**Kick-off: carousel autosampler for density meters**

Labs that run our density meters all day still change samples by hand. They need a benchtop carousel autosampler that feeds a meter unattended from open vials, through a needle. We expect to sell 100 a year.

**What it must do**
- Hold 89 vials of 6 ml, 16 mm across and 55 mm high, and reach any of them in any order.
- Go from one vial to any other within 10 s.
- Draw from 3 mm or less above a vial's bottom without touching it.
- Rinse the needle's whole wetted length between samples. An outside pump feeds rinse liquid at up to 0.5 bar through a 3 mm hose; waste leaves through a 6 mm hose.
- Let the user lift off a full rack, up to 2.5 kg, without tools, and put it back in only one position.
- Hold a small cup beside the rack, 45 mm across under its rim and 30 mm deep.

**Limits**
- 320 mm wide, 450 mm deep, 350 mm high; 7 kg empty.
- The needle carries 0.05 kg of tube and liquid. If it meets an obstacle it presses with 20 N at most, and the drive stops. It bears 30 N upward, and stays put when power fails.
- Samples are water, sugar solutions and ethanol mixtures. A spilt vial must not reach drives or electronics.
- 24 V DC through a 5.5 x 2.5 mm plug, 25 W including the rinse pump (24 V, 0.25 A).
- RS-232 on a nine-pin D-sub; 1.6 mm sample tube with a 1/4-28 UNF nut.
- Service takes any drive out with hand tools and puts it back without realigning the needle.

**Money and means**
Factory cost should stay under €1,500, tooling included over the first 300 units. We are an instrument maker with machining, sheet metal and assembly. Moulders, casters, printing bureaus, platers, spring makers and board houses are within reach.

**Design reasoning**

## What the targets ask for

A full rack weighs 25 N. If only one half is filled, 12.3 N acts about 54 mm off the axis: 0.67 N m of tilt. At the needle, 30 N is the worst load. The 10 s leave roughly 2 s to rise, 4 s to turn half round and 2 s to dip.

## Fitting 89 vials into 320 mm

One ring at 18 mm pitch needs a radius of 89 x 18 / 2π = 255 mm, far too wide. Four rings of 32, 25, 20 and 12 vials, at radii of 107, 88, 69 and 50 mm, fit a 236 mm rack. The needle must therefore reach several radii, and a rinse port outside the rim.

| Choice | Taken | Rejected, and why |
|---|---|---|
| Needle's reach | Arm swinging 110 mm about a column | Radial slide: over 90 mm of travel, with guides above open vials |
| Lift | Self-locking screw | Belt: needs a brake to hold at power loss |
| Swing motor | Rides on the lift carriage | Fixed motor: needs a splined column and nut, against the cost aim |
| Needle overload | Carriage rests on its nut | Current limit alone: screw friction blurs the force |
| Cover | Folded aluminium | Moulding: an assumed €30,000 tool adds €100 a unit. Steel of the same 1.5 mm gauge: adds 1.8 kg, giving 7.4 kg |

The column stands 158 mm from the carousel's axis, so the needle reaches inward to 48 mm. The same swing takes it to the port. Parked there, the arm is clear of the rack.

## A rack that seats one way

Vials stand on a closed floor. A lower disc holds their feet and an upper disc guides them. The rack drops over a 40 mm hub. A 4 mm pin, 35 mm off centre, enters a slot in the floor; at any other angle the rack stands 3 mm high at the pin.

The spindle runs in two 6000 bearings, 25 mm apart. The half-filled rack loads each by 0.67 / 0.025 = 27 N, which is trivial. A 20:100 belt turns it. Rack and load have about 0.022 kg m²; reaching 45°/s in 0.1 s takes 0.17 N m, against 0.5 rated. The ratio is there for position: a full motor step moves an outer vial 0.7 mm instead of 3.4. A wheel with 32 slots, one of them wider, and a light barrier give home and show up lost steps.

## A lift that gives way

A Tr8 x 2 screw at 900 rpm lifts at 30 mm/s. At 30% efficiency it locks itself, and 30 N asks 30 x 0.002 / (2π x 0.3) = 0.032 N m of about 0.085 available. The nut could still push with 80 N, too much for a finger.

So the carriage only rests on the nut block, under its weight and two 0.41 N/mm springs compressed 5 mm. That gives about 8.7 N downward, against an estimated 2.5 N of drag. If the needle is blocked, the block goes on alone; after 1 mm a fin leaves a light barrier and the lift stops. At the end of the 6.8 mm of give, the force is 8.7 + 2 x 0.41 x 6.8 = 14.3 N, or about 17 N if all drag adds.

Two 8 mm rods with ball bushes guide the carriage. Foot plate, upright and top plate form a frame 118 mm high.

## Column and arm under 30 N

The moment is 30 x 0.110 = 3.3 N m. With no help from the bush in the top plate:
- the column's 6 mm journal sees 156 MPa, against about 205 for annealed 316;
- the arm's root sees 159 MPa, against about 500 for 7075;
- each column bearing sees 3.3 / 0.0126 = 262 N.

The free needle, 79 mm long, buckles near 100 N. Swinging needs little torque, so a 20 mm flat motor with a 4:1 belt serves; sixteen microsteps give 0.05 mm at the needle.

## Rinsing as deep as the needle gets wet

Six millilitres stand 37 mm high in a vial. In the port, liquid rises in a 10 mm well and spills into a ring chamber with a drain. The lowered needle stands 42 mm below the well's lip, so all that was wetted is rinsed. A 0.8 mm orifice limits the feed to about 4 ml/s at 0.5 bar; the drain should take 11 ml/s by gravity.

## Keeping spills above the deck

A collar on the deck stands 1 mm up into a groove under the turntable. Around the column, a PTFE ring with a bore of 8.1 mm floats 1.5 mm each way under a collar. It scrapes without squeezing, so it does not steal the carriage's small downward force.

## Pieces and how they are made

| Pieces | Material | Process and what it asks |
|---|---|---|
| Cover, hood, hood end, front return | Aluminium 5052 | Laser, brake, weld; critical holes drilled afterwards in a jig |
| Base | Steel DC01 | Laser, nine bends; jig-drilled rims |
| Bridge, index wheel, lift flag | Steel DC01 | Laser, zinc; the bridge is also bent, and slots at its far foot take up bend scatter |
| Foot plate, top plate, upright, carriage, nut block, swing flag | Aluminium 6061 | Milled; bores that must agree in one set-up, the upright's two ends from the same face |
| Spindle housing, bearing spacer, hub | Aluminium 6061 | Turned; both bearing seats in one chucking |
| Spindle, column head, rack spacers | Stainless 303 | Turned |
| Column, needle | Stainless 316 | Turned and ground; cut tube |
| Arm | Aluminium 7075 | Turned, hard anodised |
| Rack floor and discs | PP | Routed from sheet |
| Grip | PP | Turned |
| Turntable | Acetal | Milled from sheet |
| Rinse body, rinse cap, wiper ring | PTFE | Turned |

Motors, belts, pulleys, bearings, rods, lead screw, sensors and fittings are bought.

## Wiring past a moving carriage

One 160 x 100 mm board carries three stepper drivers, RS-232 and the pump switch. A gate bars downward steps if the crash barrier is clear or its cable broken. Two flexing cables run from carriage to frame in one free bow, estimated to stay above 35 mm radius; the thicker needs 7.5 x 3.5 = 26 mm.

## Building and opening it

There are two drive units, the carousel's and the lift with its swing. Each is built on the bench and set on two pilots in the base, in a hole and a slot. Motors slide 5 mm inward to take their endless belts and up to 1 mm outward to tighten them. Key holes in the floor lead to the motors' screws. All axes run uncovered before the cover goes on with eight screws from below. Wiper, column head, arm, needle, turntable and rack follow. Opening it means removing rack, turntable and column head first: slower service, in return for a closed deck.

## Check against the brief

| Target | Verdict |
|---|---|
| 89 vials, any order | Met: 32 + 25 + 20 + 12 = 89; the needle reaches in to 48 mm, the innermost ring is at 50 |
| Next vial in 10 s | Met: 8 s plus short ramps |
| 3 mm above the bottom | 1.5 mm, set at the needle's clamp; sag and runout of rack and turntable may take 1.5 mm each way and are still to be worked out |
| Whole wetted length rinsed | Met: 42 mm against 37; drain flow to be tested |
| 2.5 kg rack, one position, no tools | Met: evenly filled, it puts at most 25 / 3 = 8 N on each lower screw of the grip; the pin enters at one angle |
| Cup | Met: 46 mm opening, 37 mm above the deck |
| Size | Met: 290 x 405 x 318 mm, arm fully raised |
| 7 kg | Met: 5.6 kg estimated |
| 0.05 kg at the needle | Met: 0.5 N beside the carriage's 4.6 N, against the lift's rated 30 N |
| 20 N and stop | Downward 14 to 17 N worked; to be tested. Sideways 0.45 / 0.110 = 4 N, but nothing stops the swing yet |
| 30 N upward | To be tested: column and arm hold by the sums above, but the ball bushes, the needle's clamp and the cross-bored head are not worked and must be before release; the carriage first rises its 6.8 mm of give |
| Holds without power | Height met: self-locking screw; the swing is held only by friction and its motor's detent torque, to be measured against the tube's pull |
| Spilt vial | To be tested; the wiper is no tight seal, and if it weeps the column needs a drip ring below it |
| Water, sugar, ethanol | 316, PTFE, PVDF and PP bear them; the needle's TPE sleeve is to be checked in ethanol |
| 25 W | Estimated; to be tested: the pump's 24 x 0.25 = 6 W leave 19 W for motors and board |
| Plugs, hoses, tube nut | Met: 5.5 x 2.5 mm inlet, nine-pin D-sub, 3 and 6 mm barbs, 1/4-28 UNF on 1.6 mm tube |
| Drives refitted without realigning | Pilots have 0.1 mm play each way; to be tested |
| €1,500 | Not costed, quotes are needed; folded sheet, bought drive parts and no moulds serve it |

Weak spots: on an uneven bench four feet may rock. Three never would, but with a single one in front about 20 N on a front corner of the deck would tip the unit, and a leaning hand easily presses as hard. So one stands near each corner of the base. The unit's 55 N act about 95 mm inside the line between the two feet of one side, and the deck's front corner lies 29 mm outside it: tipping takes 55 x 95 / 29 = 180 N. From about 40 N the rubber's give can free the far rear foot while the other three carry, and at about 70 N the foot under the hand bears its rated 9 kg. The cup's ear reaches 68 mm outside the left feet: there 55 x 95 / 68 = 77 N tips the unit. The feet must become stronger and adjustable, and the left rear one move outward. The swing has no encoder, so a lost step shows only at the next homing, which needs the lift at the top; an encoder or a proven stall signal has to be added, to stop the arm too.

design.py (build123d, millimetres) builds the pieces and their assembly, and ends with product, the parts list, where each made piece names the folder of its shop programs. Its other words: bodies: what moves as one, the first standing still; joins: how the copies of a body hold; joints: a tree, each at 0 in the pose drawn; stops: copies that meet at the end of a range; couples: gears, screws, belts and cables; springs: their two ends; cables: drawn only; order: each copy with the way it comes from, and how far; show: about six seconds of the product at work; carries: the load of its use; yearly: how many are made in a year; spec: the ratings, loads, sizes and flows of such a product; drives: what moves each axis; tools: tool points with their payload; unit: two parts of one bought reducer or screw. Part 1 of 4:

FILE: design.py
"""Carousel autosampler: a rack of 89 vials turns under a needle arm that lifts and swings."""

import math

from build123d import *


# ---------------------------------------------------------------- housing
SHEET = 1.5  # also the inside radius of its bends
EDGE = 2 * SHEET  # outside radius of a bend
SEAM = 0.2  # root gap of a corner seam; the ground bead is left undrawn
EDGE_ROUND = 0.2  # cover, hood and base are too large to tumble: both faces of their blanks are brushed to this radius; small holes, hidden windows and corner reliefs are drawn square
WIDTH, FRONT, REAR = 260, -130, 255
BASE_Z, SKIRT_Z, DECK_Z, STEP_Z = 12, 27, 97, 134
FLOOR_Z = BASE_Z + SHEET
RETURN = 15  # flange turned in under the front and side skirts
SIDE_SCREWS, FRONT_SCREWS = [(x, y) for x in (-122, 122) for y in (-87.5, 62.5, 212.5)], [(x, -122) for x in (-87.5, 87.5)]
COVER_SCREWS = SIDE_SCREWS + FRONT_SCREWS  # their nuts' holes and the column's are drilled after welding, in one jig that sits on the deck's hole and the rear skirt
COVER_HOLE = 4  # in the base's rims, 0.5 of float under a flanged head
DECK_CAPS, CAP_HOLE, CAP_HEAD, CAP_HEIGHT = [(0, -116), (100, 68)], 10, 13, 1.6
DECK_WINDOW = (-96, 114, 141.5, 249)  # x, x, y, y; under the hood
REAR_NOTCHES, NOTCH_CORNER = [(-97, -53, 90), (57, 87, 90)], 3  # x, x and top; they clear the connectors
HOOD_LEFT, HOOD_RIGHT, HOOD_FRONT, HOOD_REAR = -98.5, 120, 138, 254
HOOD_MIDDLE = (HOOD_FRONT + HOOD_REAR) / 2
EAR_END, EAR_CORNER, EAR_X, EAR_OPENING = -160, 23, -128, 46
EAR_SCREWS = [(-125, HOOD_MIDDLE - 40), (-125, HOOD_MIDDLE + 40)]
END_ARM_X, END_ARM_WIDTH, END_WEB_X = -132, 24, -105  # flange of the hood's end wall
BASE_HALF, BASE_FRONT, BASE_REAR, RIM_INSET = 117, -106, 243, 4
PANEL_Y, PANEL_TOP, PANEL_RIGHT = 253, 92, 90  # outer face of the connector panel; it ends short of the hoses
FEET = [(-100, -90), (-92, 209), (92, 209), (100, -90)]
BADGE_Z, BADGE_WIDTH, BADGE_SIDE, BADGE_HEIGHT, BADGE_SHEET = 54.5, 39, 12, 17, 1
LAMP, LAMP_HOLE = (101, 45), 6.2  # x, z
SERIAL, PUMP, SOCKET, FUSE, SWITCH = (-75, 55), (-75, 82), (72, 41), (72, 59), (72, 77)  # x, z on the panel
FEED, DRAIN = (103, 66), (103, 44)  # x, z on the cover's rear skirt, so that the hoses lift off with it
SERIAL_SCREWS = 25  # D-sub, shell size E
SWITCH_CUT_OUT = (19.2, 13)
CLIP, WIDE_CLIP, CLIP_BAND = (4, 8), (7, 9.5), 1  # bore, reach to the screw; cables are sleeved to fill their clips, and the sleeves left undrawn
CLIPS = {"swing barrier": (-72, 150, 180), "lift barrier": (58, 228, -90), "carousel barrier": (-25, -52, 180), "lamp": (104, 75, 180)}  # x, y, turn; on standoffs
WIDE_CLIPS = {"left": (-106, 165, 0), "right rear": (104, 195, 180), "right front": (104, 135, 180)}
LOOP_CLIP, LOOP_POST, CLIP_STUD = (50, 68, -60), 30, 6  # holds the carriage's cables at the height of mid-stroke, in line with their bow
BOW = [("carriage", (76.5, 156, 78), -65, -8), ("frame", (80.5, 92, 59), -125, -14)]  # place, heading and slope at the bow's quarters; it is free there
MOTOR_CLIP = (-84, 150, 180)  # on a second post; it keeps the lift motor's cable out of the cover's way
KEY_HOLE = 7  # lets a key through the base to each motor's screws
LEAK_HOLE = 6  # in the floor under the rinse port
PILOT_LENGTH, PILOT_HOLE, PILOT_FLOAT = 6, 4.4, 2  # two short clinch standoffs in the floor place each drive unit, in a hole and a slot

# ---------------------------------------------------------------- rack and turntable
VIAL_D, VIAL_LENGTH, VIAL_WALL = 16, 55, 0.8
GUIDE_HOLE, SEAT_HOLE, FUNNEL, FUNNEL_ANGLE = 16.3, 16.5, 1.1, 60  # the upper hole lets a vial stray 1.6; the lower one's funnel catches 1.9
RINGS = [(107, 32, 0), (88, 25, -52), (69, 20, -50), (50, 12, -65)]  # radius, vials, angle of the first
DISC, DISC_D, RACK_FLOOR_D, DISC_BREAK = 3, 236, 233, 0.5
RACK_Z, TIER_GAP = 104.5, 17
LOWER_DISC_Z = RACK_Z + DISC
SPACER_Z = LOWER_DISC_Z + DISC
UPPER_DISC_Z = SPACER_Z + TIER_GAP
SPACER_D, SPACER_THREAD, SPACER_RING = 5, 8, (100.5, 8, 180 / 32)  # between two outer vials
GRIP_RING, GRIP_SPIGOT, SPIGOT_HOLE = (27, 3, 60), 44, 44.1  # the spigot centres floor and lower disc, and it alone meets the hub
HUB_D, RACK_BORE, RACK_LEAD_IN = 40, 40.2, 0.8
DRIVE_PIN_X, DRIVE_PIN_D, DRIVE_PIN_SEAT = 35, 4, 3.95  # the pin's grooved half lies in the turntable and is drawn without its ridges
DRIVE_SLOT, DRIVE_LEAD_IN, SIGHT_HOLE = (1, 4.2), 0.5, 7  # a radial slot in the floor; the pin is seen through both discs when the rack is home
TABLE_D, TABLE, TABLE_GROOVE = 200, 5, (17.5, 25, 2.5)  # groove: radii and depth
TABLE_Z = RACK_Z - TABLE
HUB_RING, HUB_NOSE, HUB_Z, HUB_TOP, HUB_SLOT = (13, 3, 30), 16, 95, 113, (3.1, 4.5)
DECK_HOLE = 42.5

# ---------------------------------------------------------------- motors, pulleys and belts
NEMA, NEMA_PITCH, NEMA_PILOT, MOTOR_SHAFT = 42.3, 31, 22, 5  # NEMA 17
LONG_MOTOR, FLAT_MOTOR = (34, 8, 9, 24), (20, 5, 6, 22)  # body, front cap, rear cap, shaft
BELT_PITCH, BELT_WIDTH = 2, 6  # GT2
BELT_SLACK, BELT_TAKE_UP = 5, 1  # a motor slides in until its belt passes over the flange, and out to tighten it
BELT_SLOT = BELT_SLACK + BELT_TAKE_UP
MOTOR_PULLEY = (20, 5, 16, 16, 7)  # teeth, bore, flange, hub, hub length
SPINDLE_PULLEY = (100, 10, 68, 22, 7)
SCREW_PULLEY = (20, 8, 16, 16, 7)
SWING_PINION = (16, 5, 13, 13, 6)
COLUMN_PULLEY = (64, 6, 45, 18, 7)
PULLEY_RIM = 9  # both flanges and the teeth between them
CAROUSEL_BELT, LIFT_BELT, SWING_BELT = 125, 79, 104  # teeth
FLAT = 0.5  # depth of a set screw's flat


def centre_distance(belt, big, small):
    step = (big[0] - small[0]) * BELT_PITCH / (2 * math.pi)
    straight = BELT_PITCH * (belt - (big[0] + small[0]) / 2) / 2
    distance = straight
    for _ in range(20):
        lean = math.asin(step / distance)
        distance = (straight - step * lean) / math.cos(lean)
    return distance


def polar(radius, angle, centre=(0, 0)):
    return centre[0] + radius * math.cos(math.radians(angle)), centre[1] + radius * math.sin(math.radians(angle))


def ring(radius, count, first=0):
    return [polar(radius, first + 360 * k / count) for k in range(count)]


def turned_by(point, angle):
    return polar(math.hypot(*point), math.degrees(math.atan2(point[1], point[0])) + angle)


def motor_holes(x, y):
    return [(x + a * NEMA_PITCH / 2, y + b * NEMA_PITCH / 2) for a, b in ((-1, -1), (1, -1), (1, 1), (-1, 1))]


def slid(spots, inward):
    """Middles of a motor's slots; inward is 1 or -1, the way along x that slackens its belt."""
    return [(x + inward * (BELT_SLACK - BELT_TAKE_UP) / 2, y) for x, y in spots]


def mirrored(half):
    return half + [(-x, y, *corner) for x, y, *corner in half[::-1]]


VIALS = [spot for row in RINGS for spot in ring(*row)]

# ---------------------------------------------------------------- carousel drive
PLATE = 3  # the bridge's sheet and inside bend radius
BRIDGE_Z, BRIDGE_HALF, BRIDGE_LEFT, BRIDGE_RIGHT, BRIDGE_FOOT = 55, 28, -49, 91, 22
BRIDGE_PINS = [(BRIDGE_LEFT - 14, 0), (BRIDGE_RIGHT + 14, 0)]
BRIDGE_SCREWS = [(x, y) for x, _ in BRIDGE_PINS for y in (-18, 18)]
BRIDGE_FLOAT = 3  # the right foot lies four bends from the left: its pilot and, in the base, its screws have slots
BRIDGE_BORE, HOUSING_RING = 32.2, (22, 4, 45)
CAROUSEL_MOTOR = (centre_distance(CAROUSEL_BELT, SPINDLE_PULLEY, MOTOR_PULLEY), 0)
CAROUSEL_MOTOR_SCREWS = [polar(NEMA_PITCH / math.sqrt(2), side * 90, CAROUSEL_MOTOR) for side in (-1, 1)]  # the motor stands cornerwise: its screws lie beside the belt
SPINDLE_BEARING = (10, 26, 8, 15.1)  # 6000: bore, outside, width, inner ring
BEARING_Z, BEARING_SPAN = 54, 25
HOUSING_FLANGE, HOUSING_TOP = 7, 91
SPINDLE_Z, SPINDLE_TOP, CROSS_PIN_Z, CAROUSEL_PULLEY_Z = 30.8, 112.5, 97.5, 47
COLLAR_Z = BEARING_Z + BEARING_SPAN + SPINDLE_BEARING[2]
WHEEL_R, WHEEL_ROOT, WHEEL_SLOT, HOME_SLOT = 41.5, 36.5, 2, 5
STUB_D, STUB, STUB_FLAT, STUB_PLAY = 8, 1.3, 3.3, 0.15  # the spindle's end keys the index wheel
BARRIER, BARRIER_HOLES, BARRIER_HOLE_Y = 6, 18, 3  # a light barrier's thickness and its screws
WHEEL_BARRIER = (BARRIER / 2, -49, SPINDLE_Z - SHEET / 2)
BRACKET_SIZE, BRACKET_THREAD, BRACKET_HOLES = (8, 20, 35), 6, [(0, 6), (0, -6)]  # it hangs from a tongue of the bridge; countersunk screws centre it
BRACKET, BRACKET_Z = (WHEEL_BARRIER[0] + BRACKET_SIZE[0] / 2, -53), BRIDGE_Z - PLATE - BRACKET_SIZE[2]
BRACKET_SCREWS = [(BRACKET[0] + x, BRACKET[1] + y) for x, y in BRACKET_HOLES]
TONGUE_HALF, TONGUE_END = 8, -66

# ---------------------------------------------------------------- column, arm and needle
COLUMN, COLUMN_D, ARM_ANGLE, REACH = (-20, 157), 8, 9, 110
LIFT_RANGE, SWING_RANGE = (-60, 10), (-95, 5)
HEAD_D, HEAD_Z, HEAD_TOP, HEAD_BREAK, ARM_Z = 10, 238, 262, 0.4, 253
SPIGOT_D, SPIGOT_LENGTH, SOCKET_DEPTH, HEAD_SCREW_SINK = 7, 9, 10, 0.35  # a countersunk screw on the far side locks the head
ARM_D, ARM_SHOULDER, ARM_END, ARM_WASHER, WASHER_SEAT = 8, 3.5, 117, (3.2, 7, 0.5), -4.5  # along the arm, from the column's axis
ARM_ROOT, ARM_BACK, ROOT_FLOOR, ROOT_THREAD, SPOT_FACE_PLAY = 6, -2.7, -3, 5, 0.2  # a screw draws the root into the head
ARM_GROOVE, ARM_FLATS, FLATS_END = 7, 6.98, 5.2  # two flats in a groove across the head keep the needle plumb
NEEDLE_D, NEEDLE_WALL, NEEDLE_BREAK, NEEDLE_HOLE, NEEDLE_Z, NEEDLE_TOP = 2.4, 0.4, 0.15, 2.5, 170, 296
CLAMP_SHANK, CLAMP_HEAD, CLAMP_SLOT = 6.4, 5, (1, 1.5)
GUIDE_X, GUIDE, GUIDE_D, GUIDE_OFFSET, GUIDE_LEAN, GUIDE_EYE, GUIDE_EYE_D = 9.5, 2.5, 17, 3, 25, 8.2, 3.5
SLEEVE_D, SLEEVE_GRIP, SLEEVE_R, SLEEVE_ANGLE, SLEEVE_TAIL, TUBE_D = 4, 5.5, 9.5, 112, 8, 1.6
# The wiper is a PTFE ring that slides on the column without squeeze and floats under its collar, so it adds no drag wherever the cover settles.
WIPER_BORE, WIPER_D, WIPER, WIPER_FLOAT, WIPER_PLAY = 8.1, 16, 1.5, 1.5, 0.3  # float: to each side; play: upward
COLUMN_HOLE, COLLAR_D, COLLAR_HEIGHT = COLUMN_D + 2 * WIPER_FLOAT, 25, 3.5  # a sleeve on the column centres the collar while its glue sets

# ---------------------------------------------------------------- rinse port, under the needle
RINSE = polar(REACH, ARM_ANGLE, COLUMN)
RINSE_D, RINSE_TOP, RINSE_BOTTOM, RINSE_HOLE, CAP_Z = 33, 23.5, -40, 33.3, 15.5  # heights from the step
WELL_D, WELL_WALL_D, WELL_TOP, WELL_FLOOR, CHAMBER_D, CHAMBER_FLOOR = 10, 14, 18, -27, 25, 6
GASKET, GASKET_SQUEEZED, RINSE_PILOT, RINSE_WASHER = (RINSE_HOLE, 44, 1), 0.8, -1.3, (32.6, 40, 1.5)  # the pilot ends just inside the hood's sheet
FEED_PORT, DRAIN_PORT = (5, 6.35, 25.4 / 28, 5.45, 9), (-8.5, 8, 1, 7, 10.6)  # y, thread, pitch, core, O-ring's recess; 1/4-28 UNF and M8 x 1
FEED_PASSAGE, DRAIN_PASSAGE = (3.7, 2.4), (-9.5, 4.5)  # y, diameter
PORT_DEPTH, PORT_THREAD, PORT_RECESS, CAP_SEAL_Z = 9, 7.5, 0.8, 19.5
FEED_BARB, DRAIN_BARB, FITTING_HEAD = (3, 2.2, 9), (6, 4.5, 12), 4  # hose's bore, own bore, length
ORIFICE = 0.8  # in the feed's bulkhead: it passes 4 ml/s at 0.5 bar, and the drain takes 11 ml/s by gravity

# ---------------------------------------------------------------- lift and swing unit, from the column's axis
FRAME, UPRIGHT_HEIGHT, ROD_D, ROD_SEAT = 6, 106, 8, 2.5
FOOT_TOP = FLOOR_Z + FRAME
TOP_PLATE_Z = FOOT_TOP + UPRIGHT_HEIGHT
RODS, LEAD_SCREW, LEAD, END_FLOAT = [(-24, 37), (24, 37)], (0, 52), 2, 0.3
UPRIGHT_X, UPRIGHT_Y = (-20, 50), (72, 80)
UPRIGHT_SCREWS, UPRIGHT_DOWELS = [(-4, 76), (14, 76)], [(-14, 76), (24, 76)]
PIN_D, PIN_LENGTH, PIN_TIGHT, PIN_EASY, DOWEL_PROUD = 3, 10, 2.97, 3.02, 4  # dowels and stop pins, and their reamed holes
DOWEL_FLOAT = 1  # each plate takes its two dowels in a hole and a slot
FRAME_SCREWS, FRAME_PINS = [(-59, 35), (-59, 74), (42, 36), (42, 60)], [(42, 48), (-59, 48)]
LIFT_MOTOR = (-centre_distance(LIFT_BELT, SCREW_PULLEY, MOTOR_PULLEY), LEAD_SCREW[1])
POST_LENGTH, POST_STUD, POST_UNDERCUT, POST_THREAD, POST_SINK, LIFT_PULLEY_Z = 25, 4, 0.75, 8, 4, 36.5
SCREW_BEARING, COLUMN_BEARING = (5, 16, 5, 8.5), (6, 15, 5, 8.9)  # 625, F696
BEARING_FLANGE, SHIM = (17, 1.2), 0.5
SCREW_SEAT, COLUMN_SEAT = SCREW_BEARING[1] - 0.015, COLUMN_BEARING[1] - 0.015  # N7
CARRIAGE, WING, CARRIAGE_SIDE, SHELF_END, CARRIAGE_Z = 15.2, 4, 35, 85, 92.5
CARRIAGE_TOP = CARRIAGE_Z + CARRIAGE
BUSH_D, BUSH_LENGTH = 15, 24  # LM8UU
BUSH_Z = CARRIAGE_Z - (BUSH_LENGTH - CARRIAGE) / 2
NUT_BORE, NUT_RING, PULLEY_POCKET = 10.4, (8, 4, 45), (21, 6)
# The carriage only rests on the ears of the nut block, under its weight and two springs. A needle that meets 10 N stays where it is while the block
# goes on down; after 1 mm the block's fin leaves a light barrier, which stops the lift. The arm can then still be raised by hand, against 15 N.
# In free air 8.7 N lower the carriage against 2.5 N of drag at most: 1.2 in the ball bushes' seals, 1 in the column's bush and 0.3 in the cables.
NUT_BLOCK, NUT_HALF, NUT_FRONT, NUT_PLAY, NUT_EAR, EAR_POCKET = 16.2, 13, 40, 1, 6, 12
FIN, FIN_FRONT, FIN_BACK, FIN_TOP = 3, 33.5, 38.5, CARRIAGE + 4
SPRING_X, SPRING_D, SPRING_WIRE, SPRING_COILS, SPRING_FREE, SPRING_POCKET, SPRING_SEAT = 19, 6, 0.5, 8, 19, 6.5, 8  # 0.41 N/mm
SPRINGS = [(side * SPRING_X, LEAD_SCREW[1]) for side in (-1, 1)]
STEM_D, STEM_LENGTH, STEM_THREAD, STEM_HEAD = 4, 16, 7, (7, 3)  # a shoulder screw in each ear
SPRING_FITTED, GIVE = NUT_EAR + STEM_LENGTH - SPRING_SEAT, NUT_EAR + STEM_LENGTH - CARRIAGE
CRASH_BARRIER = (0, 26.5)
CRASH_BARRIER_SCREWS = [(CRASH_BARRIER[0] + side * BARRIER_HOLES / 2, CRASH_BARRIER[1] + BARRIER_HOLE_Y) for side in (-1, 1)]
SWING_LEAN = 8
SWING_MOTOR = polar(centre_distance(SWING_BELT, COLUMN_PULLEY, SWING_PINION), SWING_LEAN)
SHOULDER_Z = CARRIAGE_TOP + BEARING_FLANGE[1]
COLUMN_PULLEY_Z = CARRIAGE_Z - BEARING_FLANGE[1] - SHIM
COLUMN_Z = COLUMN_PULLEY_Z - COLUMN_PULLEY[4] - PULLEY_RIM
FLAG, FLAG_R, FLAG_ARM, FLAG_Z = 5, 8, 2, SHOULDER_Z + 0.3
SWING_BARRIER = (-19, 14)  # along and across the arm; it hangs under the top plate, and the swing is homed with the lift at the top
STOP_PIN_Y, STOP_PIN_DEPTH = 10.3, 5
STOP_PINS = [turned_by((side * (FLAG_ARM + PIN_D / 2), STOP_PIN_Y), ARM_ANGLE + end - side) for side, end in zip((1, -1), SWING_RANGE)]
SWING_BARRIER_SCREWS = [turned_by((SWING_BARRIER[0] + BARRIER_HOLE_Y, SWING_BARRIER[1] + side * BARRIER_HOLES / 2), ARM_ANGLE) for side in (-1, 1)]
BARRIER_CLIP = (-27, SWING_BARRIER[1])  # along and across the arm
BARRIER_CLIP_SCREW = turned_by(polar(CLIP[1], -90, BARRIER_CLIP), ARM_ANGLE)
SHELF_Y, SHELF_SPACER, HANGER = 37, (3.2, 6, 15), 8
SHELF_CLIPS = [(SWING_MOTOR[0], SHELF_Y), (38.5, SHELF_Y)]  # hold the cables of swing motor and crash barrier
SHELF_SCREWS = [polar(CLIP[1], 0, spot) for spot in SHELF_CLIPS]
HANGER_CLIP = (87.5, SHELF_Y)  # under the shelf; it sends both cables forward, beside all that moves
HANGER_SCREW = polar(WIDE_CLIP[1], 180, HANGER_CLIP)
LIFT_FLAG_SCREWS = [(48, 9), (56, 9)]  # y, z on the carriage's side
LIFT_BARRIER = (CARRIAGE_SIDE + SHEET / 2, 112.5)  # x, and z of its base
LIFT_BARRIER_SCREWS = [(LIFT_BARRIER[0] + side * BARRIER_HOLES / 2, LIFT_BARRIER[1] - BARRIER_HOLE_Y - FOOT_TOP) for side in (-1, 1)]
COLUMN_BUSH = (10, 15, 1, 5.5)  # seat, flange, its thickness, length
LOWER_STOP = BUSH_Z + LIFT_RANGE[0] - FOOT_TOP
UPPER_STOP = TOP_PLATE_Z - (BUSH_Z + BUSH_LENGTH + LIFT_RANGE[1])

# ---------------------------------------------------------------- control board
BOARD, BOARD_SIZE, BOARD_T, BOARD_CORNER, BOARD_HOLE, STANDOFF = (-30, 82), (160, 100), 1.6, 3, 3.2, 8
BOARD_Z = BASE_Z + STANDOFF
BOARD_SCREWS = [(x, y) for x in (-75, 0, 75) for y in (-45, 45)]
HEADER_PITCH = 2.5  # JST XH
HEADER_NAMES = {2: "Two-way", 3: "Three-way", 4: "Four-way", 5: "Five-way"}
HEADERS = {  # ways, and x, y of the middle; three ways always carry 5 V, four a motor and five RS-232, and the clipped leads of supply and pump can't reach each other's header
    "supply": (2, 62, 42), "lamp": (3, 70, -8), "pump": (2, -70, -10),
    "lift motor": (4, -32, 42), "swing motor": (4, 42, 42), "carousel motor": (4, 58, -42),
    "lift barrier": (3, 70, 8), "swing barrier": (3, -55, 42), "carousel barrier": (3, -56, -42), "crash barrier": (3, 48, 8), "serial": (5, -70, 18)}

# ---------------------------------------------------------------- screws and holes
PITCH = {2.5: 0.45, 3: 0.5, 4: 0.7}
CLEARANCE = {2.5: 2.9, 3: 3.4, 4: 4.5}
COUNTERSINK = {2.5: 4.7, 3: 6.72, 4: 8.96}
KEY = {2.5: 1.5, 3: 2, 4: 2.5}
CLINCH = {3: (4.2, 6.3, 1.5), 4: (5.4, 7.9, 2)}  # hole, body, height
FLANGE = {3: (6.9, 0.7), 4: (9.2, 0.8)}  # ISO 7380-2: across and thick
LEAD_IN = 0.3

# ---------------------------------------------------------------- outlines; a third number rounds that corner, or chamfers it if negative
DECK_COLLAR = [(19, -2), (21, -2, -0.3), (21, 0), (23, 0), (23, 3.5, -0.8), (19, 3.5, -0.3)]
COLUMN_COLLAR = [(WIPER_D / 2 + WIPER_FLOAT, 0, -LEAD_IN), (COLLAR_D / 2, 0), (COLLAR_D / 2, COLLAR_HEIGHT, -0.8), (COLUMN_HOLE / 2, COLLAR_HEIGHT),
                 (COLUMN_HOLE / 2, WIPER + WIPER_PLAY), (WIPER_D / 2 + WIPER_FLOAT, WIPER + WIPER_PLAY)]
WIPER_RING = [(WIPER_BORE / 2, 0, -LEAD_IN), (WIPER_D / 2, 0), (WIPER_D / 2, WIPER), (WIPER_BORE / 2, WIPER)]  # the bore's square upper edge scrapes
GRIP_LOW = 0.2 - 2 * DISC
GRIP = [(RACK_BORE / 2, GRIP_LOW, -RACK_LEAD_IN), (GRIP_SPIGOT / 2, GRIP_LOW, -LEAD_IN), (GRIP_SPIGOT / 2, 0), (31, 0, -0.3), (31, TIER_GAP, -0.3),
        (HUB_D / 2, TIER_GAP), (HUB_D / 2, TIER_GAP + DISC, -0.5), (11, TIER_GAP + DISC, 2), (11, 36, 2), (17, 36, 1), (17, 41, 1.2), (0, 41), (0, 8), (RACK_BORE / 2, 8)]
HUB = [(5, 0, -0.5), (HUB_NOSE / 2 - 0.03, 0, -0.5), (HUB_NOSE / 2 - 0.03, RACK_Z - HUB_Z), (HUB_D / 2, RACK_Z - HUB_Z, -0.3), (HUB_D / 2, HUB_TOP - HUB_Z, -1.5), (5, HUB_TOP - HUB_Z, -0.3)]
SEAT_R, GROOVE_Z = SPINDLE_BEARING[1] / 2, COLLAR_Z - BRIDGE_Z
SPINDLE_HOUSING = [(11, -PLATE), (16, -PLATE, -0.5), (16, 0), (27, 0, -0.3), (27, HOUSING_FLANGE, -0.5), (17, HOUSING_FLANGE, 1), (17, HOUSING_TOP - BRIDGE_Z, -0.5),
                   (SEAT_R, HOUSING_TOP - BRIDGE_Z, -0.8), (SEAT_R, GROOVE_Z + 1.3), (13.6, GROOVE_Z + 1.3), (13.6, GROOVE_Z), (SEAT_R, GROOVE_Z),
                   (SEAT_R, BEARING_Z - BRIDGE_Z), (11, BEARING_Z - BRIDGE_Z)]
SPINDLE = [(r, z - SPINDLE_Z, *corner) for r, z, *corner in [
    (0, SPINDLE_Z - STUB), (STUB_D / 2, SPINDLE_Z - STUB, -0.3), (STUB_D / 2, SPINDLE_Z), (5, SPINDLE_Z, -0.3),
    (5, BEARING_Z - 1.1), (4.8, BEARING_Z - 1.1), (4.8, BEARING_Z), (5, BEARING_Z), (5, COLLAR_Z), (7, COLLAR_Z, -0.3),
    (7, HUB_Z, -0.3), (4.98, HUB_Z), (4.98, SPINDLE_TOP, -0.5), (0, SPINDLE_TOP)]]
COLUMN_SHAPE = [(r, z - COLUMN_Z, *corner) for r, z, *corner in [
    (0, COLUMN_Z), (3, COLUMN_Z, -0.5), (3, SHOULDER_Z), (COLUMN_D / 2, SHOULDER_Z, -0.3), (COLUMN_D / 2, HEAD_Z, -0.3), (SPIGOT_D / 2 - 0.02, HEAD_Z),
    (SPIGOT_D / 2 - 0.02, HEAD_Z + SPIGOT_LENGTH, -0.4), (0, HEAD_Z + SPIGOT_LENGTH)]]
HEAD_SCREW_Z = SPIGOT_LENGTH / 2
COLUMN_FLATS = [(COLUMN_PULLEY_Z - COLUMN_PULLEY[4] / 2, 3), (FLAG_Z + FLAG / 2, COLUMN_D / 2)]  # z, radius
SPINDLE_FLAT_Z, FLAT_WIDTH = CAROUSEL_PULLEY_Z - SPINDLE_PULLEY[4] / 2 - SPINDLE_Z, 4
ARM = [(0, ARM_BACK), (ARM_ROOT / 2 - 0.02, ARM_BACK, -0.4), (ARM_ROOT / 2 - 0.02, ARM_SHOULDER), (ARM_D / 2, ARM_SHOULDER), (ARM_D / 2, ARM_END, -0.3), (0, ARM_END)]
ARM_THREAD = 11
NEEDLE_CLAMP = [(0, -CLAMP_SHANK), (2, -CLAMP_SHANK, -0.5), (2, -1.2), (1.5, -1.2), (1.5, 0), (4, 0, -0.3), (4, CLAMP_HEAD, 2.5), (0, CLAMP_HEAD)]
RINSE_THREAD, RINSE_THREAD_D, RINSE_PITCH, RINSE_STEM = (-13, -4), 32, 1.5, 14.9  # M32 x 1.5
RINSE_BODY = [(0, RINSE_BOTTOM), (RINSE_STEM, RINSE_BOTTOM, -0.3), (RINSE_STEM, RINSE_THREAD[0]), (RINSE_THREAD_D / 2, RINSE_THREAD[0] + 1.1), (RINSE_THREAD_D / 2, RINSE_THREAD[1]),
              (RINSE_STEM, RINSE_THREAD[1]), (RINSE_STEM, RINSE_PILOT), (RINSE_D / 2, RINSE_PILOT, -LEAD_IN), (RINSE_D / 2, GASKET_SQUEEZED), (24, GASKET_SQUEEZED), (24, 1.6),
              (21, 4.5), (RINSE_D / 2, 4.5), (RINSE_D / 2, CAP_SEAL_Z - 1.1), (15.3, CAP_SEAL_Z - 1.1), (15.3, CAP_SEAL_Z + 1.1), (RINSE_D / 2, CAP_SEAL_Z + 1.1),
              (RINSE_D / 2, RINSE_TOP, -0.6), (0, RINSE_TOP)]
RINSE_CAP = [(16.55, 0, -0.8), (20.2, 0, -0.5), (20.2, 11, 1), (5, 11, -0.4), (5, RINSE_TOP - CAP_Z), (16.55, RINSE_TOP - CAP_Z)]
FOOT_PLATE = [(-82, 29, 3), (52, 29, 3), (52, 82, 3), (-82, 82, 3)]
TOP_PLATE = [(-33, -10, 6), (10, -10, 6), (31, 29, 6), (31, 82, 3), (-33, 82, 3)]
CARRIAGE_PLAN = [(-12.5, -13, 6), (SHELF_END, -13, 3), (SHELF_END, 42, 3), (CARRIAGE_SIDE, 42, 6), (CARRIAGE_SIDE, 62, 1), (-25, 62, 4), (-CARRIAGE_SIDE, 50, 8),
                 (-CARRIAGE_SIDE, 25, 6), (-12.5, 25, 6)]
NUT_NOTCH = mirrored([(3.5, FIN_FRONT - NUT_PLAY, 3.4), (3.5, NUT_FRONT - NUT_PLAY, 1), (NUT_HALF + NUT_PLAY, NUT_FRONT - NUT_PLAY, 3.5), (NUT_HALF + NUT_PLAY, 70, 3.5)])
NUT_PLAN = mirrored([(FIN / 2, FIN_FRONT, 1), (FIN / 2, NUT_FRONT, 3.2), (NUT_HALF, NUT_FRONT, 4), (NUT_HALF, 48, 3.2), (23, 48, 3.5), (23, 56, 3.5), (NUT_HALF, 56, 3.2), (NUT_HALF, 64, 4)])
LIFT_FLAG = [(43, 5, 1), (58, 5, 1), (58, -3, 1), (71, -3, 0.5), (71, 3, 0.5), (63.5, 3, 1), (63.5, 13, 1), (43, 13, 1)]
SWING_FLAG = [(FLAG_R, -FLAG_R, 6), (FLAG_R, FLAG_R - 1, 4), (FLAG_ARM, FLAG_R - 1, 1.6), (FLAG_ARM, 15, 1), (-9.5, 15, 0.5), (-9.5, 13, 0.5), (-FLAG_ARM, 13, 1.6),
              (-FLAG_ARM, FLAG_R - 1, 1.6), (-FLAG_R, FLAG_R - 1, 4), (-FLAG_R, -FLAG_R, 6)]

UP = (Align.CENTER, Align.CENTER, Align.MIN)
DOWN = (Align.CENTER, Align.CENTER, Align.MAX)
CUT = Mode.SUBTRACT


# ================================================================ features
def outline(points):
    with BuildSketch() as flat:
        Polygon(*[p[:2] for p in points], align=None)
        for x, y, *corner in points:
            if corner:
                vertex = flat.vertices().sort_by_distance((x, y, 0))[0]
                fillet(vertex, corner[0]) if corner[0] > 0 else chamfer(vertex, -corner[0])
    return flat.sketch


def half_section(points):
    return Plane.XZ * outline(points)


def sleeve(bore, outside, length, lead_in=LEAD_IN):
    return [(bore / 2, 0, -lead_in), (outside / 2, 0, -lead_in), (outside / 2, length, -lead_in), (bore / 2, length, -lead_in)]


def bent(line, thickness=SHEET):
    """Section of a sheet that lies to the left of the line and turns square corners."""
    ways = [Vector(b[0] - a[0], b[1] - a[1]).normalized() for a, b in zip(line, line[1:])]
    near, far = [], []
    for k, (x, y) in enumerate(line):
        sides = ways[max(k - 1, 0):k + 1]
        across = (x - thickness * sum(w.Y for w in sides), y + thickness * sum(w.X for w in sides))
        radii = [(), ()] if len(sides) == 1 else [(2 * thickness,), (thickness,)][::round(sides[0].cross(sides[1]).Z)]
        near.append((x, y, *radii[0]))
        far.append((*across, *radii[1]))
    return outline(near + far[::-1])


def across_y(section, y0, y1):
    extrude(Plane.XZ.offset(-y0) * section, y1 - y0, dir=(0, 1, 0))


def across_x(section, x0, x1):
    extrude(Plane.YZ.offset(x0) * section, x1 - x0, dir=(1, 0, 0))


def block(x0, x1, y0, y1, z0, z1, mode=Mode.ADD):
    with Locations((min(x0, x1), min(y0, y1), min(z0, z1))):
        Box(abs(x1 - x0), abs(y1 - y0), abs(z1 - z0), align=Align.MIN, mode=mode)


def on_top(spots, z):
    return Locations(*[(x, y, z) for x, y in spots])


def underneath(spots, z=0):
    return Locations(*[Location((x, y, z), (180, 0, 0)) for x, y in spots])


def bore(d, depth, lead_in=0):
    Cylinder(d / 2, depth, align=DOWN, mode=CUT)
    if lead_in:
        Cone(d / 2, d / 2 + lead_in, lead_in, align=DOWN, mode=CUT)


def tapped(d, depth):
    """A blind thread, drilled three pitches deeper."""
    bore(d, depth)
    bore(d - PITCH[d], depth + 3 * PITCH[d])


def countersunk(d, depth):
    bore(CLEARANCE[d], depth, (COUNTERSINK[d] - CLEARANCE[d]) / 2)


def slots(spots, width, z, depth, length=BELT_SLOT):
    with BuildSketch(Plane.XY.offset(z)) as flat:
        with Locations(*spots):
            SlotCenterToCenter(length, width)
    extrude(flat.sketch, depth, mode=CUT)


def hole_and_slot(pins, d, depth, length):
    """Takes two pins that stand in a line along x, whatever the error of their pitch."""
    with underneath(pins[:1]):
        bore(d, depth)
    slots(pins[1:], d, 0, depth, length)


def cut_edges(sheet):
    """The long straight edges that the laser leaves round both faces of a sheet."""
    rims = [face for face in sheet.faces() if 2 * face.area < SHEET * sum(edge.length for edge in face.edges())]
    cut = {edge for face in rims for edge in face.edges()}
    return ShapeList(edge for face in sheet.faces() - rims for edge in face.outer_wire().edges().filter_by(GeomType.LINE) if edge in cut and edge.length > 2 * EDGE)


def from_column(spots):
    return [(COLUMN[0] + x, COLUMN[1] + y) for x, y in spots]


def from_board(spots):
    return [(BOARD[0] + x, BOARD[1] + y) for x, y in spots]


CLIP_SCREWS = [polar(reach, turn, (x, y)) for (_, reach), spots in ((CLIP, CLIPS), (WIDE_CLIP, WIDE_CLIPS)) for x, y, turn in spots.values()]
POST_SCREWS = [polar(reach, turn, (x, y)) for (_, reach), (x, y, turn) in ((WIDE_CLIP, LOOP_CLIP), (CLIP, MOTOR_CLIP))]


# ================================================================ housing
SKIRT_HOLES = [(8.2, FEED), (12.2, DRAIN)]


def make_cover():
    """Origin on the deck, at the carousel's axis. The front and rear skirts overlap the sides."""
    half, low = WIDTH / 2, SKIRT_Z - DECK_Z
    x, y0, y1 = half - EDGE, FRONT + EDGE, REAR - EDGE
    with BuildPart() as cover:
        across_x(bent([(REAR, low), (REAR, 0), (FRONT, 0), (FRONT, low)]), -half, half)
        fillet(cover.edges().filter_by(Axis.Y).group_by(Axis.Z)[0], EDGE)  # the skirts' lower corners follow the returns' bends
        for side in (-1, 1):
            block(side * x, side * half, y0, y1, -SHEET, 0, CUT)
            across_y(bent([(side * (x - 1), 0), (side * half, 0), (side * half, low), (side * (half - RETURN), low)][::-side]), y0 + SEAM, y1 - SEAM)
            block(side * half, side * (half - SHEET), FRONT + SHEET + SEAM, REAR - SHEET - SEAM, low + EDGE, -EDGE)
        bore(DECK_HOLE, SHEET)
        with Locations(*DECK_CAPS):
            bore(CAP_HOLE, SHEET)
        extrude(deck_window(), SHEET, dir=(0, 0, -1), mode=CUT)
        for left, right, top in REAR_NOTCHES:
            notch = outline([(left, low), (right, low), (right, top - DECK_Z, NOTCH_CORNER), (left, top - DECK_Z, NOTCH_CORNER)])
            extrude(Plane.XZ.offset(-REAR) * notch, SHEET, dir=(0, -1, 0), mode=CUT)
        with Locations(Location((LAMP[0], FRONT, LAMP[1] - DECK_Z), (90, 0, 0))):
            bore(LAMP_HOLE, SHEET)
        for d, (u, z) in SKIRT_HOLES:
            with Locations(Location((u, REAR, z - DECK_Z), (-90, 0, 0))):
                bore(d, SHEET)
        with underneath(SIDE_SCREWS, low):
            bore(CLINCH[3][0], SHEET)
        fillet(cut_edges(cover), EDGE_ROUND)
    return cover.part


FRONT_RETURN = mirrored([(WIDTH / 2 - RETURN - SEAM, FRONT + SHEET), (WIDTH / 2 - RETURN - SEAM, FRONT + RETURN)])


def make_front_return():
    """Welded in behind the front skirt: bent with the cover, it would shut the brake's punch out."""
    with BuildPart() as strip:
        extrude(outline(FRONT_RETURN), SHEET, dir=(0, 0, 1))
        with underneath(FRONT_SCREWS):
            bore(CLINCH[3][0], SHEET)
    return strip.part


def deck_window():
    x0, x1, y0, y1 = DECK_WINDOW
    return outline([(x0, y0, 4), (x1, y0, 4), (x1, y1, 4), (x0, y1, 4)])


HOOD_TOP = [(EAR_END + EAR_CORNER, HOOD_FRONT + EDGE, 3), (HOOD_RIGHT - EDGE, HOOD_FRONT + EDGE), (HOOD_RIGHT - EDGE, HOOD_REAR - EDGE), (EAR_END + EAR_CORNER, HOOD_REAR - EDGE, 3),
            (EAR_END, HOOD_REAR - EDGE - EAR_CORNER, 3), (EAR_END, HOOD_FRONT + EDGE + EAR_CORNER, 3)]
HOOD_HOLES = [((EAR_X, HOOD_MIDDLE), EAR_OPENING), (RINSE, RINSE_HOLE), *[(spot, CLEARANCE[3]) for spot in EAR_SCREWS]]
HOOD_SECTION = [(HOOD_REAR, DECK_Z - STEP_Z), (HOOD_REAR, 0), (HOOD_FRONT, 0), (HOOD_FRONT, DECK_Z - STEP_Z)]


def make_hood():
    """Origin on the step's top, over the carousel's axis."""
    low, x, y0, y1 = DECK_Z - STEP_Z, HOOD_RIGHT - EDGE, HOOD_FRONT + EDGE, HOOD_REAR - EDGE
    with BuildPart() as ear:
        extrude(outline(HOOD_TOP), SHEET, dir=(0, 0, -1))
        split(bisect_by=Plane.YZ, keep=Keep.BOTTOM)
        fillet(cut_edges(ear), EDGE_ROUND)
    with BuildPart() as hood:
        across_x(bent(HOOD_SECTION), HOOD_LEFT, HOOD_RIGHT)
        block(x, HOOD_RIGHT, y0, y1, -SHEET, 0, CUT)
        across_y(bent([(HOOD_RIGHT, low), (HOOD_RIGHT, 0), (x - 1, 0)]), y0 + SEAM, y1 - SEAM)
        block(HOOD_RIGHT - SHEET, HOOD_RIGHT, HOOD_FRONT + SHEET + SEAM, HOOD_REAR - SHEET - SEAM, low, -EDGE)
        fillet(cut_edges(hood).filter_by(Axis.Z), EDGE_ROUND)  # the walls' ends; their feet lie in the weld on the deck
        block(HOOD_LEFT, 0, y0, y1, -SHEET, 0)  # the top runs on into the ear at full thickness
        add(ear.part)
        for spot, d in [*HOOD_HOLES, (COLUMN, COLUMN_HOLE)]:
            with Locations(spot):
                bore(d, SHEET)
        fillet(hood.edges().filter_by(GeomType.CIRCLE).sort_by(SortBy.RADIUS)[-2:], EDGE_ROUND)  # the ear's opening
    return hood.part


HOOD_HALF = HOOD_REAR - HOOD_MIDDLE
END_HALF, END_HEIGHT = HOOD_HALF - EDGE - SEAM, STEP_Z - DECK_Z - SHEET
END_SECTION = [(HOOD_LEFT, -END_HEIGHT), (HOOD_LEFT, 0), (END_ARM_X, 0)]


def make_hood_end():
    """Closes the hood's left end; its two arms stiffen the ear. Origin under the ear, at the middle of the hood's depth."""
    with BuildPart() as end:
        across_y(bent(END_SECTION), -END_HALF, END_HALF)
        block(HOOD_LEFT - SHEET, HOOD_LEFT, -HOOD_HALF, HOOD_HALF, -END_HEIGHT, -EDGE)
        block(END_ARM_X, END_WEB_X, END_ARM_WIDTH - END_HALF, END_HALF - END_ARM_WIDTH, -SHEET, 0, CUT)
        with Locations(*[(x, y - HOOD_MIDDLE) for x, y in EAR_SCREWS]):
            bore(CLINCH[3][0], SHEET)
    return end.part


STANDOFFS, PILOT_PINS = [*from_board(BOARD_SCREWS), *CLIP_SCREWS, *POST_SCREWS], BRIDGE_PINS + from_column(FRAME_PINS)
POSTS, SWING_MOTOR_SCREWS = from_column(motor_holes(*LIFT_MOTOR)), from_column(motor_holes(*SWING_MOTOR))
BASE_HOLES = [(CLINCH[4][0], FEET), (CLINCH[3][0], STANDOFFS), (CLINCH[3][0], PILOT_PINS), (CLEARANCE[4], BRIDGE_SCREWS[:2] + from_column(FRAME_SCREWS)),
              (KEY_HOLE, POSTS + SWING_MOTOR_SCREWS + CAROUSEL_MOTOR_SCREWS), (LEAK_HOLE, [RINSE])]
BASE_SLOTS = BRIDGE_SCREWS[2:]
PANEL_HOLES, RIM_END = [(12.2, SOCKET), (12.2, FUSE), (10.2, PUMP)], PANEL_Y - EDGE - SHEET
PANEL_WINDOWS = [(SWITCH, SWITCH_CUT_OUT), (SERIAL, (19.6, 11.2))]
JACK_SCREWS, JACK_HOLE = [(SERIAL[0] + side * SERIAL_SCREWS / 2, SERIAL[1]) for side in (-1, 1)], 3.2
RIM, RIM_HALF = SKIRT_Z - BASE_Z - SHEET, WIDTH / 2 - RIM_INSET
BASE_ALONG = [(FRONT + RIM_INSET, RIM), (BASE_FRONT, RIM), (BASE_FRONT, 0), (BASE_REAR, 0), (BASE_REAR, RIM), (PANEL_Y, RIM), (PANEL_Y, PANEL_TOP - BASE_Z)]
BASE_ACROSS = [(-RIM_HALF, RIM), (-BASE_HALF, RIM), (-BASE_HALF, 0), (BASE_HALF, 0), (BASE_HALF, RIM), (RIM_HALF, RIM)]


def make_base():
    """A tray with rims for the cover; its rear rim rises as the connector panel. Origin under the floor."""
    x, y0, y1 = BASE_HALF - EDGE, BASE_FRONT + EDGE, BASE_REAR - EDGE
    with BuildPart() as base:
        across_x(bent(BASE_ALONG), -x, x)
        across_y(bent(BASE_ACROSS), y0, y1)
        for side in (-1, 1):  # the walls meet at the corners
            block(side * BASE_HALF, side * (BASE_HALF - SHEET), BASE_FRONT + SHEET + SEAM, BASE_REAR - SHEET - SEAM, EDGE, RIM - SHEET)
        for y in (BASE_FRONT, BASE_REAR - SHEET):
            block(-BASE_HALF, BASE_HALF, y, y + SHEET, EDGE, RIM - SHEET)
        block(PANEL_RIGHT, x, RIM_END, PANEL_Y, 0, PANEL_TOP, CUT)
        for d, spots in BASE_HOLES:
            with underneath(spots):
                bore(d, SHEET)
        slots(BASE_SLOTS, CLEARANCE[4], 0, SHEET, BRIDGE_FLOAT)
        with underneath(COVER_SCREWS, RIM):
            bore(COVER_HOLE, SHEET)
        for d, (x, z) in [*PANEL_HOLES, *[(JACK_HOLE, spot) for spot in JACK_SCREWS]]:
            with Locations(Location((x, PANEL_Y, z - BASE_Z), (-90, 0, 0))):
                bore(d, SHEET)
        for (x, z), (wide, high) in PANEL_WINDOWS:
            with Locations((x, PANEL_Y, z - BASE_Z)):
                Box(wide, 2 * SHEET, high, mode=CUT)
        fillet(cut_edges(base), EDGE_ROUND)
    return base.part


def badge_outline():
    half = BADGE_WIDTH / 2
    with BuildSketch() as flat:
        with BuildLine():
            Polyline((-half, BADGE_SIDE), (-half, 0), (half, 0), (half, BADGE_SIDE))
            ThreePointArc((half, BADGE_SIDE), (0, BADGE_HEIGHT), (-half, BADGE_SIDE))
        make_face()
        fillet(flat.vertices(), 1.5)
    return flat.sketch


def make_badge():
    with BuildPart() as badge:
        extrude(badge_outline(), BADGE_SHEET, dir=(0, 0, 1))
    return badge.part


def make_deck_collar():
    with BuildPart() as collar:
        revolve(half_section(DECK_COLLAR), Axis.Z)
    return collar.part


def make_column_collar():
    with BuildPart() as collar:
        revolve(half_section(COLUMN_COLLAR), Axis.Z)
    return collar.part


def make_wiper_ring():
    with BuildPart() as wiper:
        revolve(half_section(WIPER_RING), Axis.Z)
    return wiper.part


# ================================================================ rack and turntable
def disc_section(d, hole, thickness):
    return half_section([(hole / 2, 0), (d / 2, 0, -DISC_BREAK), (d / 2, thickness, -DISC_BREAK), (hole / 2, thickness)])


def make_rack_floor():
    with BuildPart() as floor:
        revolve(half_section([(SPIGOT_HOLE / 2, 0), (RACK_FLOOR_D / 2, 0, -DISC_BREAK), (RACK_FLOOR_D / 2, DISC), (SPIGOT_HOLE / 2, DISC)]), Axis.Z)
        slots([(DRIVE_PIN_X, 0)], DRIVE_SLOT[1], 0, DISC, DRIVE_SLOT[0])
        chamfer(floor.edges(Select.LAST).group_by(Axis.Z)[0], DRIVE_LEAD_IN)
        with underneath(ring(*SPACER_RING)):
            countersunk(2.5, DISC)
        with underneath(ring(*GRIP_RING)):
            countersunk(3, DISC)
    return floor.part


def make_lower_disc():
    with BuildPart() as disc:
        revolve(disc_section(DISC_D, SPIGOT_HOLE, DISC), Axis.Z)
        with on_top(VIALS, DISC):
            bore(SEAT_HOLE, DISC)
            Cone(SEAT_HOLE / 2, SEAT_HOLE / 2 + FUNNEL, FUNNEL / math.tan(math.radians(FUNNEL_ANGLE / 2)), align=DOWN, mode=CUT)
        for d, spots in ((CLEARANCE[2.5], ring(*SPACER_RING)), (CLEARANCE[3], ring(*GRIP_RING)), (SIGHT_HOLE, [(DRIVE_PIN_X, 0)])):
            with on_top(spots, DISC):
                bore(d, DISC)
    return disc.part

def make_upper_disc():
    with BuildPart() as disc:
        revolve(disc_section(DISC_D, RACK_BORE, DISC), Axis.Z)
        with on_top(VIALS, DISC):
            bore(GUIDE_HOLE, DISC, LEAD_IN)
        with on_top([(DRIVE_PIN_X, 0)], DISC):
            bore(SIGHT_HOLE, DISC)
        with on_top(ring(*SPACER_RING), DISC):
            countersunk(2.5, DISC)
        with on_top(ring(*GRIP_RING), DISC):
            countersunk(3, DISC)
    return disc.part


def make_rack_spacer():
    with BuildPart() as spacer:
        Cylinder(SPACER_D / 2, TIER_GAP, align=UP)
        chamfer(spacer.edges().filter_by(GeomType.CIRCLE), LEAD_IN)
        with Locations((0, 0, TIER_GAP), Location((0, 0, 0), (180, 0, 0))):
            tapped(2.5, SPACER_THREAD)
    return spacer.part


def make_grip():
    with BuildPart() as grip:
        revolve(half_section(GRIP), Axis.Z)
        with underneath(ring(*GRIP_RING)):
            bore(3, TIER_GAP)
    return grip.part


def make_turntable():
    inner, outer, depth = TABLE_GROOVE
    with BuildPart() as table:
        revolve(half_section([(HUB_NOSE / 2, 0), (inner, 0), (inner, depth), (outer, depth), (outer, 0), (TABLE_D / 2, 0, -DISC_BREAK), (TABLE_D / 2, TABLE), (HUB_NOSE / 2, TABLE)]), Axis.Z)
        with underneath(ring(*HUB_RING)):
            countersunk(3, TABLE)
        with underneath([(DRIVE_PIN_X, 0)]):
            bore(DRIVE_PIN_SEAT, TABLE, LEAD_IN)
    return table.part


def make_hub():
    with BuildPart() as hub:
        revolve(half_section(HUB), Axis.Z)
        Box(HUB_NOSE, *HUB_SLOT, align=UP, mode=CUT)  # takes the spindle's cross pin
        with underneath(ring(*HUB_RING), RACK_Z - HUB_Z):
            bore(3, HUB_TOP - RACK_Z)
    return hub.part


# ================================================================ carousel drive
BRIDGE_RISE, PILOT_SLOT = BRIDGE_Z - FLOOR_Z - PLATE, NEMA_PILOT + 0.4
BRIDGE_SECTION = [(BRIDGE_LEFT - BRIDGE_FOOT, 0), (BRIDGE_LEFT + PLATE, 0), (BRIDGE_LEFT + PLATE, BRIDGE_RISE),
                  (BRIDGE_RIGHT - PLATE, BRIDGE_RISE), (BRIDGE_RIGHT - PLATE, 0), (BRIDGE_RIGHT + BRIDGE_FOOT, 0)]


TONGUE = [(BRACKET[0] + x, y, PLATE) for x, y in mirrored([(-TONGUE_HALF, -BRIDGE_HALF), (-TONGUE_HALF, TONGUE_END)])]


def make_bridge():
    with BuildPart() as bridge:
        across_y(bent(BRIDGE_SECTION, PLATE), -BRIDGE_HALF, BRIDGE_HALF)
        extrude(Plane.XY.offset(BRIDGE_RISE) * outline([(BRIDGE_LEFT / 2, -BRIDGE_HALF), *TONGUE, (BRIDGE_RIGHT / 2, -BRIDGE_HALF), (0, 0)]), PLATE, dir=(0, 0, 1))
        with on_top(BRACKET_SCREWS, BRIDGE_RISE + PLATE):
            countersunk(3, PLATE)
        with underneath([(0, 0)], BRIDGE_RISE):
            bore(BRIDGE_BORE, PLATE)
        with underneath(ring(*HOUSING_RING), BRIDGE_RISE):
            bore(CLEARANCE[4], PLATE)
        slots(slid([CAROUSEL_MOTOR], -1), PILOT_SLOT, BRIDGE_RISE, PLATE)
        slots(slid(CAROUSEL_MOTOR_SCREWS, -1), CLEARANCE[3], BRIDGE_RISE, PLATE)
        with underneath(BRIDGE_SCREWS):
            bore(CLINCH[4][0], PLATE)
        hole_and_slot(BRIDGE_PINS, PILOT_HOLE, PLATE, BRIDGE_FLOAT)
    return bridge.part


def make_spindle_housing():
    with BuildPart() as housing:
        revolve(half_section(SPINDLE_HOUSING), Axis.Z)
        with underneath(ring(*HOUSING_RING)):
            bore(4, HOUSING_FLANGE)
    return housing.part


BEARING_SPACER = sleeve(22, SPINDLE_BEARING[1] - 0.1, BEARING_SPAN - SPINDLE_BEARING[2])
SPINDLE_THREAD, CROSS_PIN_HOLE, SPINDLE_WASHER = 10, 2.97, (4.3, 15, 1.2)


def make_bearing_spacer():
    with BuildPart() as spacer:
        revolve(half_section(BEARING_SPACER), Axis.Z)
    return spacer.part


def make_spindle():
    with BuildPart() as spindle:
        revolve(half_section(SPINDLE), Axis.Z)
        with Locations((0, 0, SPINDLE_TOP - SPINDLE_Z), Location((0, 0, -STUB), (180, 0, 0))):
            tapped(4, SPINDLE_THREAD)
        block(STUB_FLAT, 5, -5, 5, -STUB, 0, CUT)
        with Locations(Location((7, 0, CROSS_PIN_Z - SPINDLE_Z), (0, 90, 0))):
            bore(CROSS_PIN_HOLE, 14)
        block(5 - FLAT, 5, -5, 5, SPINDLE_FLAT_Z - FLAT_WIDTH / 2, SPINDLE_FLAT_Z + FLAT_WIDTH / 2, CUT)
    return spindle.part


def wheel_outline():
    with BuildSketch() as flat:
        Circle(WHEEL_R)
        with PolarLocations(WHEEL_R, RINGS[0][1]):  # a slot for each outer vial
            Rectangle(2 * (WHEEL_R - WHEEL_ROOT), WHEEL_SLOT, mode=CUT)
        with Locations((0, -WHEEL_R)):
            Rectangle(HOME_SLOT, 2 * (WHEEL_R - WHEEL_ROOT), mode=CUT)
    return flat.sketch


def wheel_hole():
    with BuildSketch() as flat:
        Circle(STUB_D / 2 + STUB_PLAY)
        with Locations((STUB_FLAT + STUB_PLAY, 0)):
            Rectangle(STUB_D, STUB_D, align=(Align.MIN, Align.CENTER), mode=CUT)
    return flat.sketch


def make_index_wheel():
    with BuildPart() as wheel:
        extrude(wheel_outline(), SHEET, dir=(0, 0, 1))
        extrude(wheel_hole(), SHEET, dir=(0, 0, 1), mode=CUT)
    return wheel.part


BRACKET_THREADS = [(-BRACKET_SIZE[0] / 2, WHEEL_BARRIER[1] + BARRIER_HOLE_Y - BRACKET[1], WHEEL_BARRIER[2] + side * BARRIER_HOLES / 2 - BRACKET_Z) for side in (-1, 1)]


def make_barrier_bracket():
    with BuildPart() as bracket:
        Box(*BRACKET_SIZE, align=UP)
        with on_top(BRACKET_HOLES, BRACKET_SIZE[2]):
            tapped(3, BRACKET_THREAD)
        with Locations(*[Location(spot, (0, -90, 0)) for spot in BRACKET_THREADS]):
            bore(3, BRACKET_SIZE[0])
    return bracket.part


# ================================================================ lift and swing unit
BEARING_RELIEF = 13  # clears the inner ring
POST_SLOTS, POST_SINK_D = slid(motor_holes(*LIFT_MOTOR), 1), 6
FOOT_NUT, FOOT_NUT_HOLE = (FEET[1][0] - COLUMN[0], FEET[1][1] - COLUMN[1]), 9  # clears the left rear foot's nut


def dowel_seats(plate, mouth_z):
    hole_and_slot(UPRIGHT_DOWELS, PIN_EASY, FRAME, DOWEL_FLOAT)
    mouths = plate.edges().filter_by_position(Axis.Z, mouth_z, mouth_z)
    chamfer([edge for edge in mouths if any(math.dist(tuple(edge @ 0.5)[:2], spot) < PIN_D for spot in UPRIGHT_DOWELS)], LEAD_IN)


def make_foot_plate():
    with BuildPart() as plate:
        extrude(outline(FOOT_PLATE), FRAME, dir=(0, 0, 1))
        with on_top(RODS, FRAME):
            bore(ROD_D, ROD_SEAT, LEAD_IN)
        with on_top([LEAD_SCREW], FRAME):
            bore(SCREW_SEAT, SCREW_BEARING[2], LEAD_IN)
            bore(BEARING_RELIEF, FRAME)
        with on_top([FOOT_NUT], FRAME):
            bore(FOOT_NUT_HOLE, FRAME)
        with underneath(RODS):
            countersunk(3, FRAME)
        with underneath(UPRIGHT_SCREWS):
            countersunk(4, FRAME)
        dowel_seats(plate, FRAME)
        with underneath(FRAME_SCREWS):
            bore(4, FRAME)
        hole_and_slot(FRAME_PINS, PILOT_HOLE, FRAME, PILOT_FLOAT)
        slots(POST_SLOTS, CLEARANCE[3], 0, FRAME)
        slots(POST_SLOTS, POST_SINK_D, 0, POST_SINK)
    return plate.part


BUSH_RECESS, HEAD_ROOM = COLUMN_BUSH[1] + 0.5, 9  # room for the screw heads that rise with the carriage


def make_top_plate():
    seat, _, flange_depth, _ = COLUMN_BUSH
    with BuildPart() as plate:
        extrude(outline(TOP_PLATE), FRAME, dir=(0, 0, 1))
        with underneath(RODS):
            bore(ROD_D, ROD_SEAT, LEAD_IN)
        with underneath([LEAD_SCREW]):
            bore(SCREW_SEAT, SCREW_BEARING[2], LEAD_IN)
            bore(BEARING_RELIEF, FRAME)
        with on_top([(0, 0)], FRAME):
            bore(seat, FRAME)
            bore(BUSH_RECESS, flange_depth)
        with on_top(RODS, FRAME):
            countersunk(3, FRAME)
        with on_top(UPRIGHT_SCREWS, FRAME):
            countersunk(4, FRAME)
        dowel_seats(plate, 0)
        for d, spots in ((HEAD_ROOM, SPRINGS + CRASH_BARRIER_SCREWS), (3, [*SWING_BARRIER_SCREWS, BARRIER_CLIP_SCREW])):
            with underneath(spots):
                bore(d, FRAME)
    return plate.part


UPRIGHT_THREAD, UPRIGHT_WINDOW = 10, (-8, 20, 20, 84)  # window: x, x, z, z
DOWEL_HOLE, DOWEL_DRILL = 8, (PIN_D - 0.2, 8.5)  # depth as reamed; diameter and depth as drilled


def upright_window():
    x0, x1, z0, z1 = UPRIGHT_WINDOW
    return outline([(x0, z0, 6), (x1, z0, 6), (x1, z1, 6), (x0, z1, 6)])


def make_upright():
    with BuildPart() as upright:
        block(*UPRIGHT_X, *UPRIGHT_Y, 0, UPRIGHT_HEIGHT)
        extrude(Plane.XZ * upright_window(), UPRIGHT_Y[1], dir=(0, 1, 0), mode=CUT)
        with on_top(UPRIGHT_SCREWS, UPRIGHT_HEIGHT):
            tapped(4, UPRIGHT_THREAD)
        with underneath(UPRIGHT_SCREWS):
            tapped(4, UPRIGHT_THREAD)
        for end in (on_top(UPRIGHT_DOWELS, UPRIGHT_HEIGHT), underneath(UPRIGHT_DOWELS)):
            with end:
                bore(PIN_TIGHT, DOWEL_HOLE, LEAD_IN)
                bore(*DOWEL_DRILL)
        with Locations(*[Location((x, UPRIGHT_Y[0], z), (90, 0, 0)) for x, z in LIFT_BARRIER_SCREWS]):
            bore(3, UPRIGHT_Y[1] - UPRIGHT_Y[0])
    return upright.part


CARRIAGE_THREAD = 8
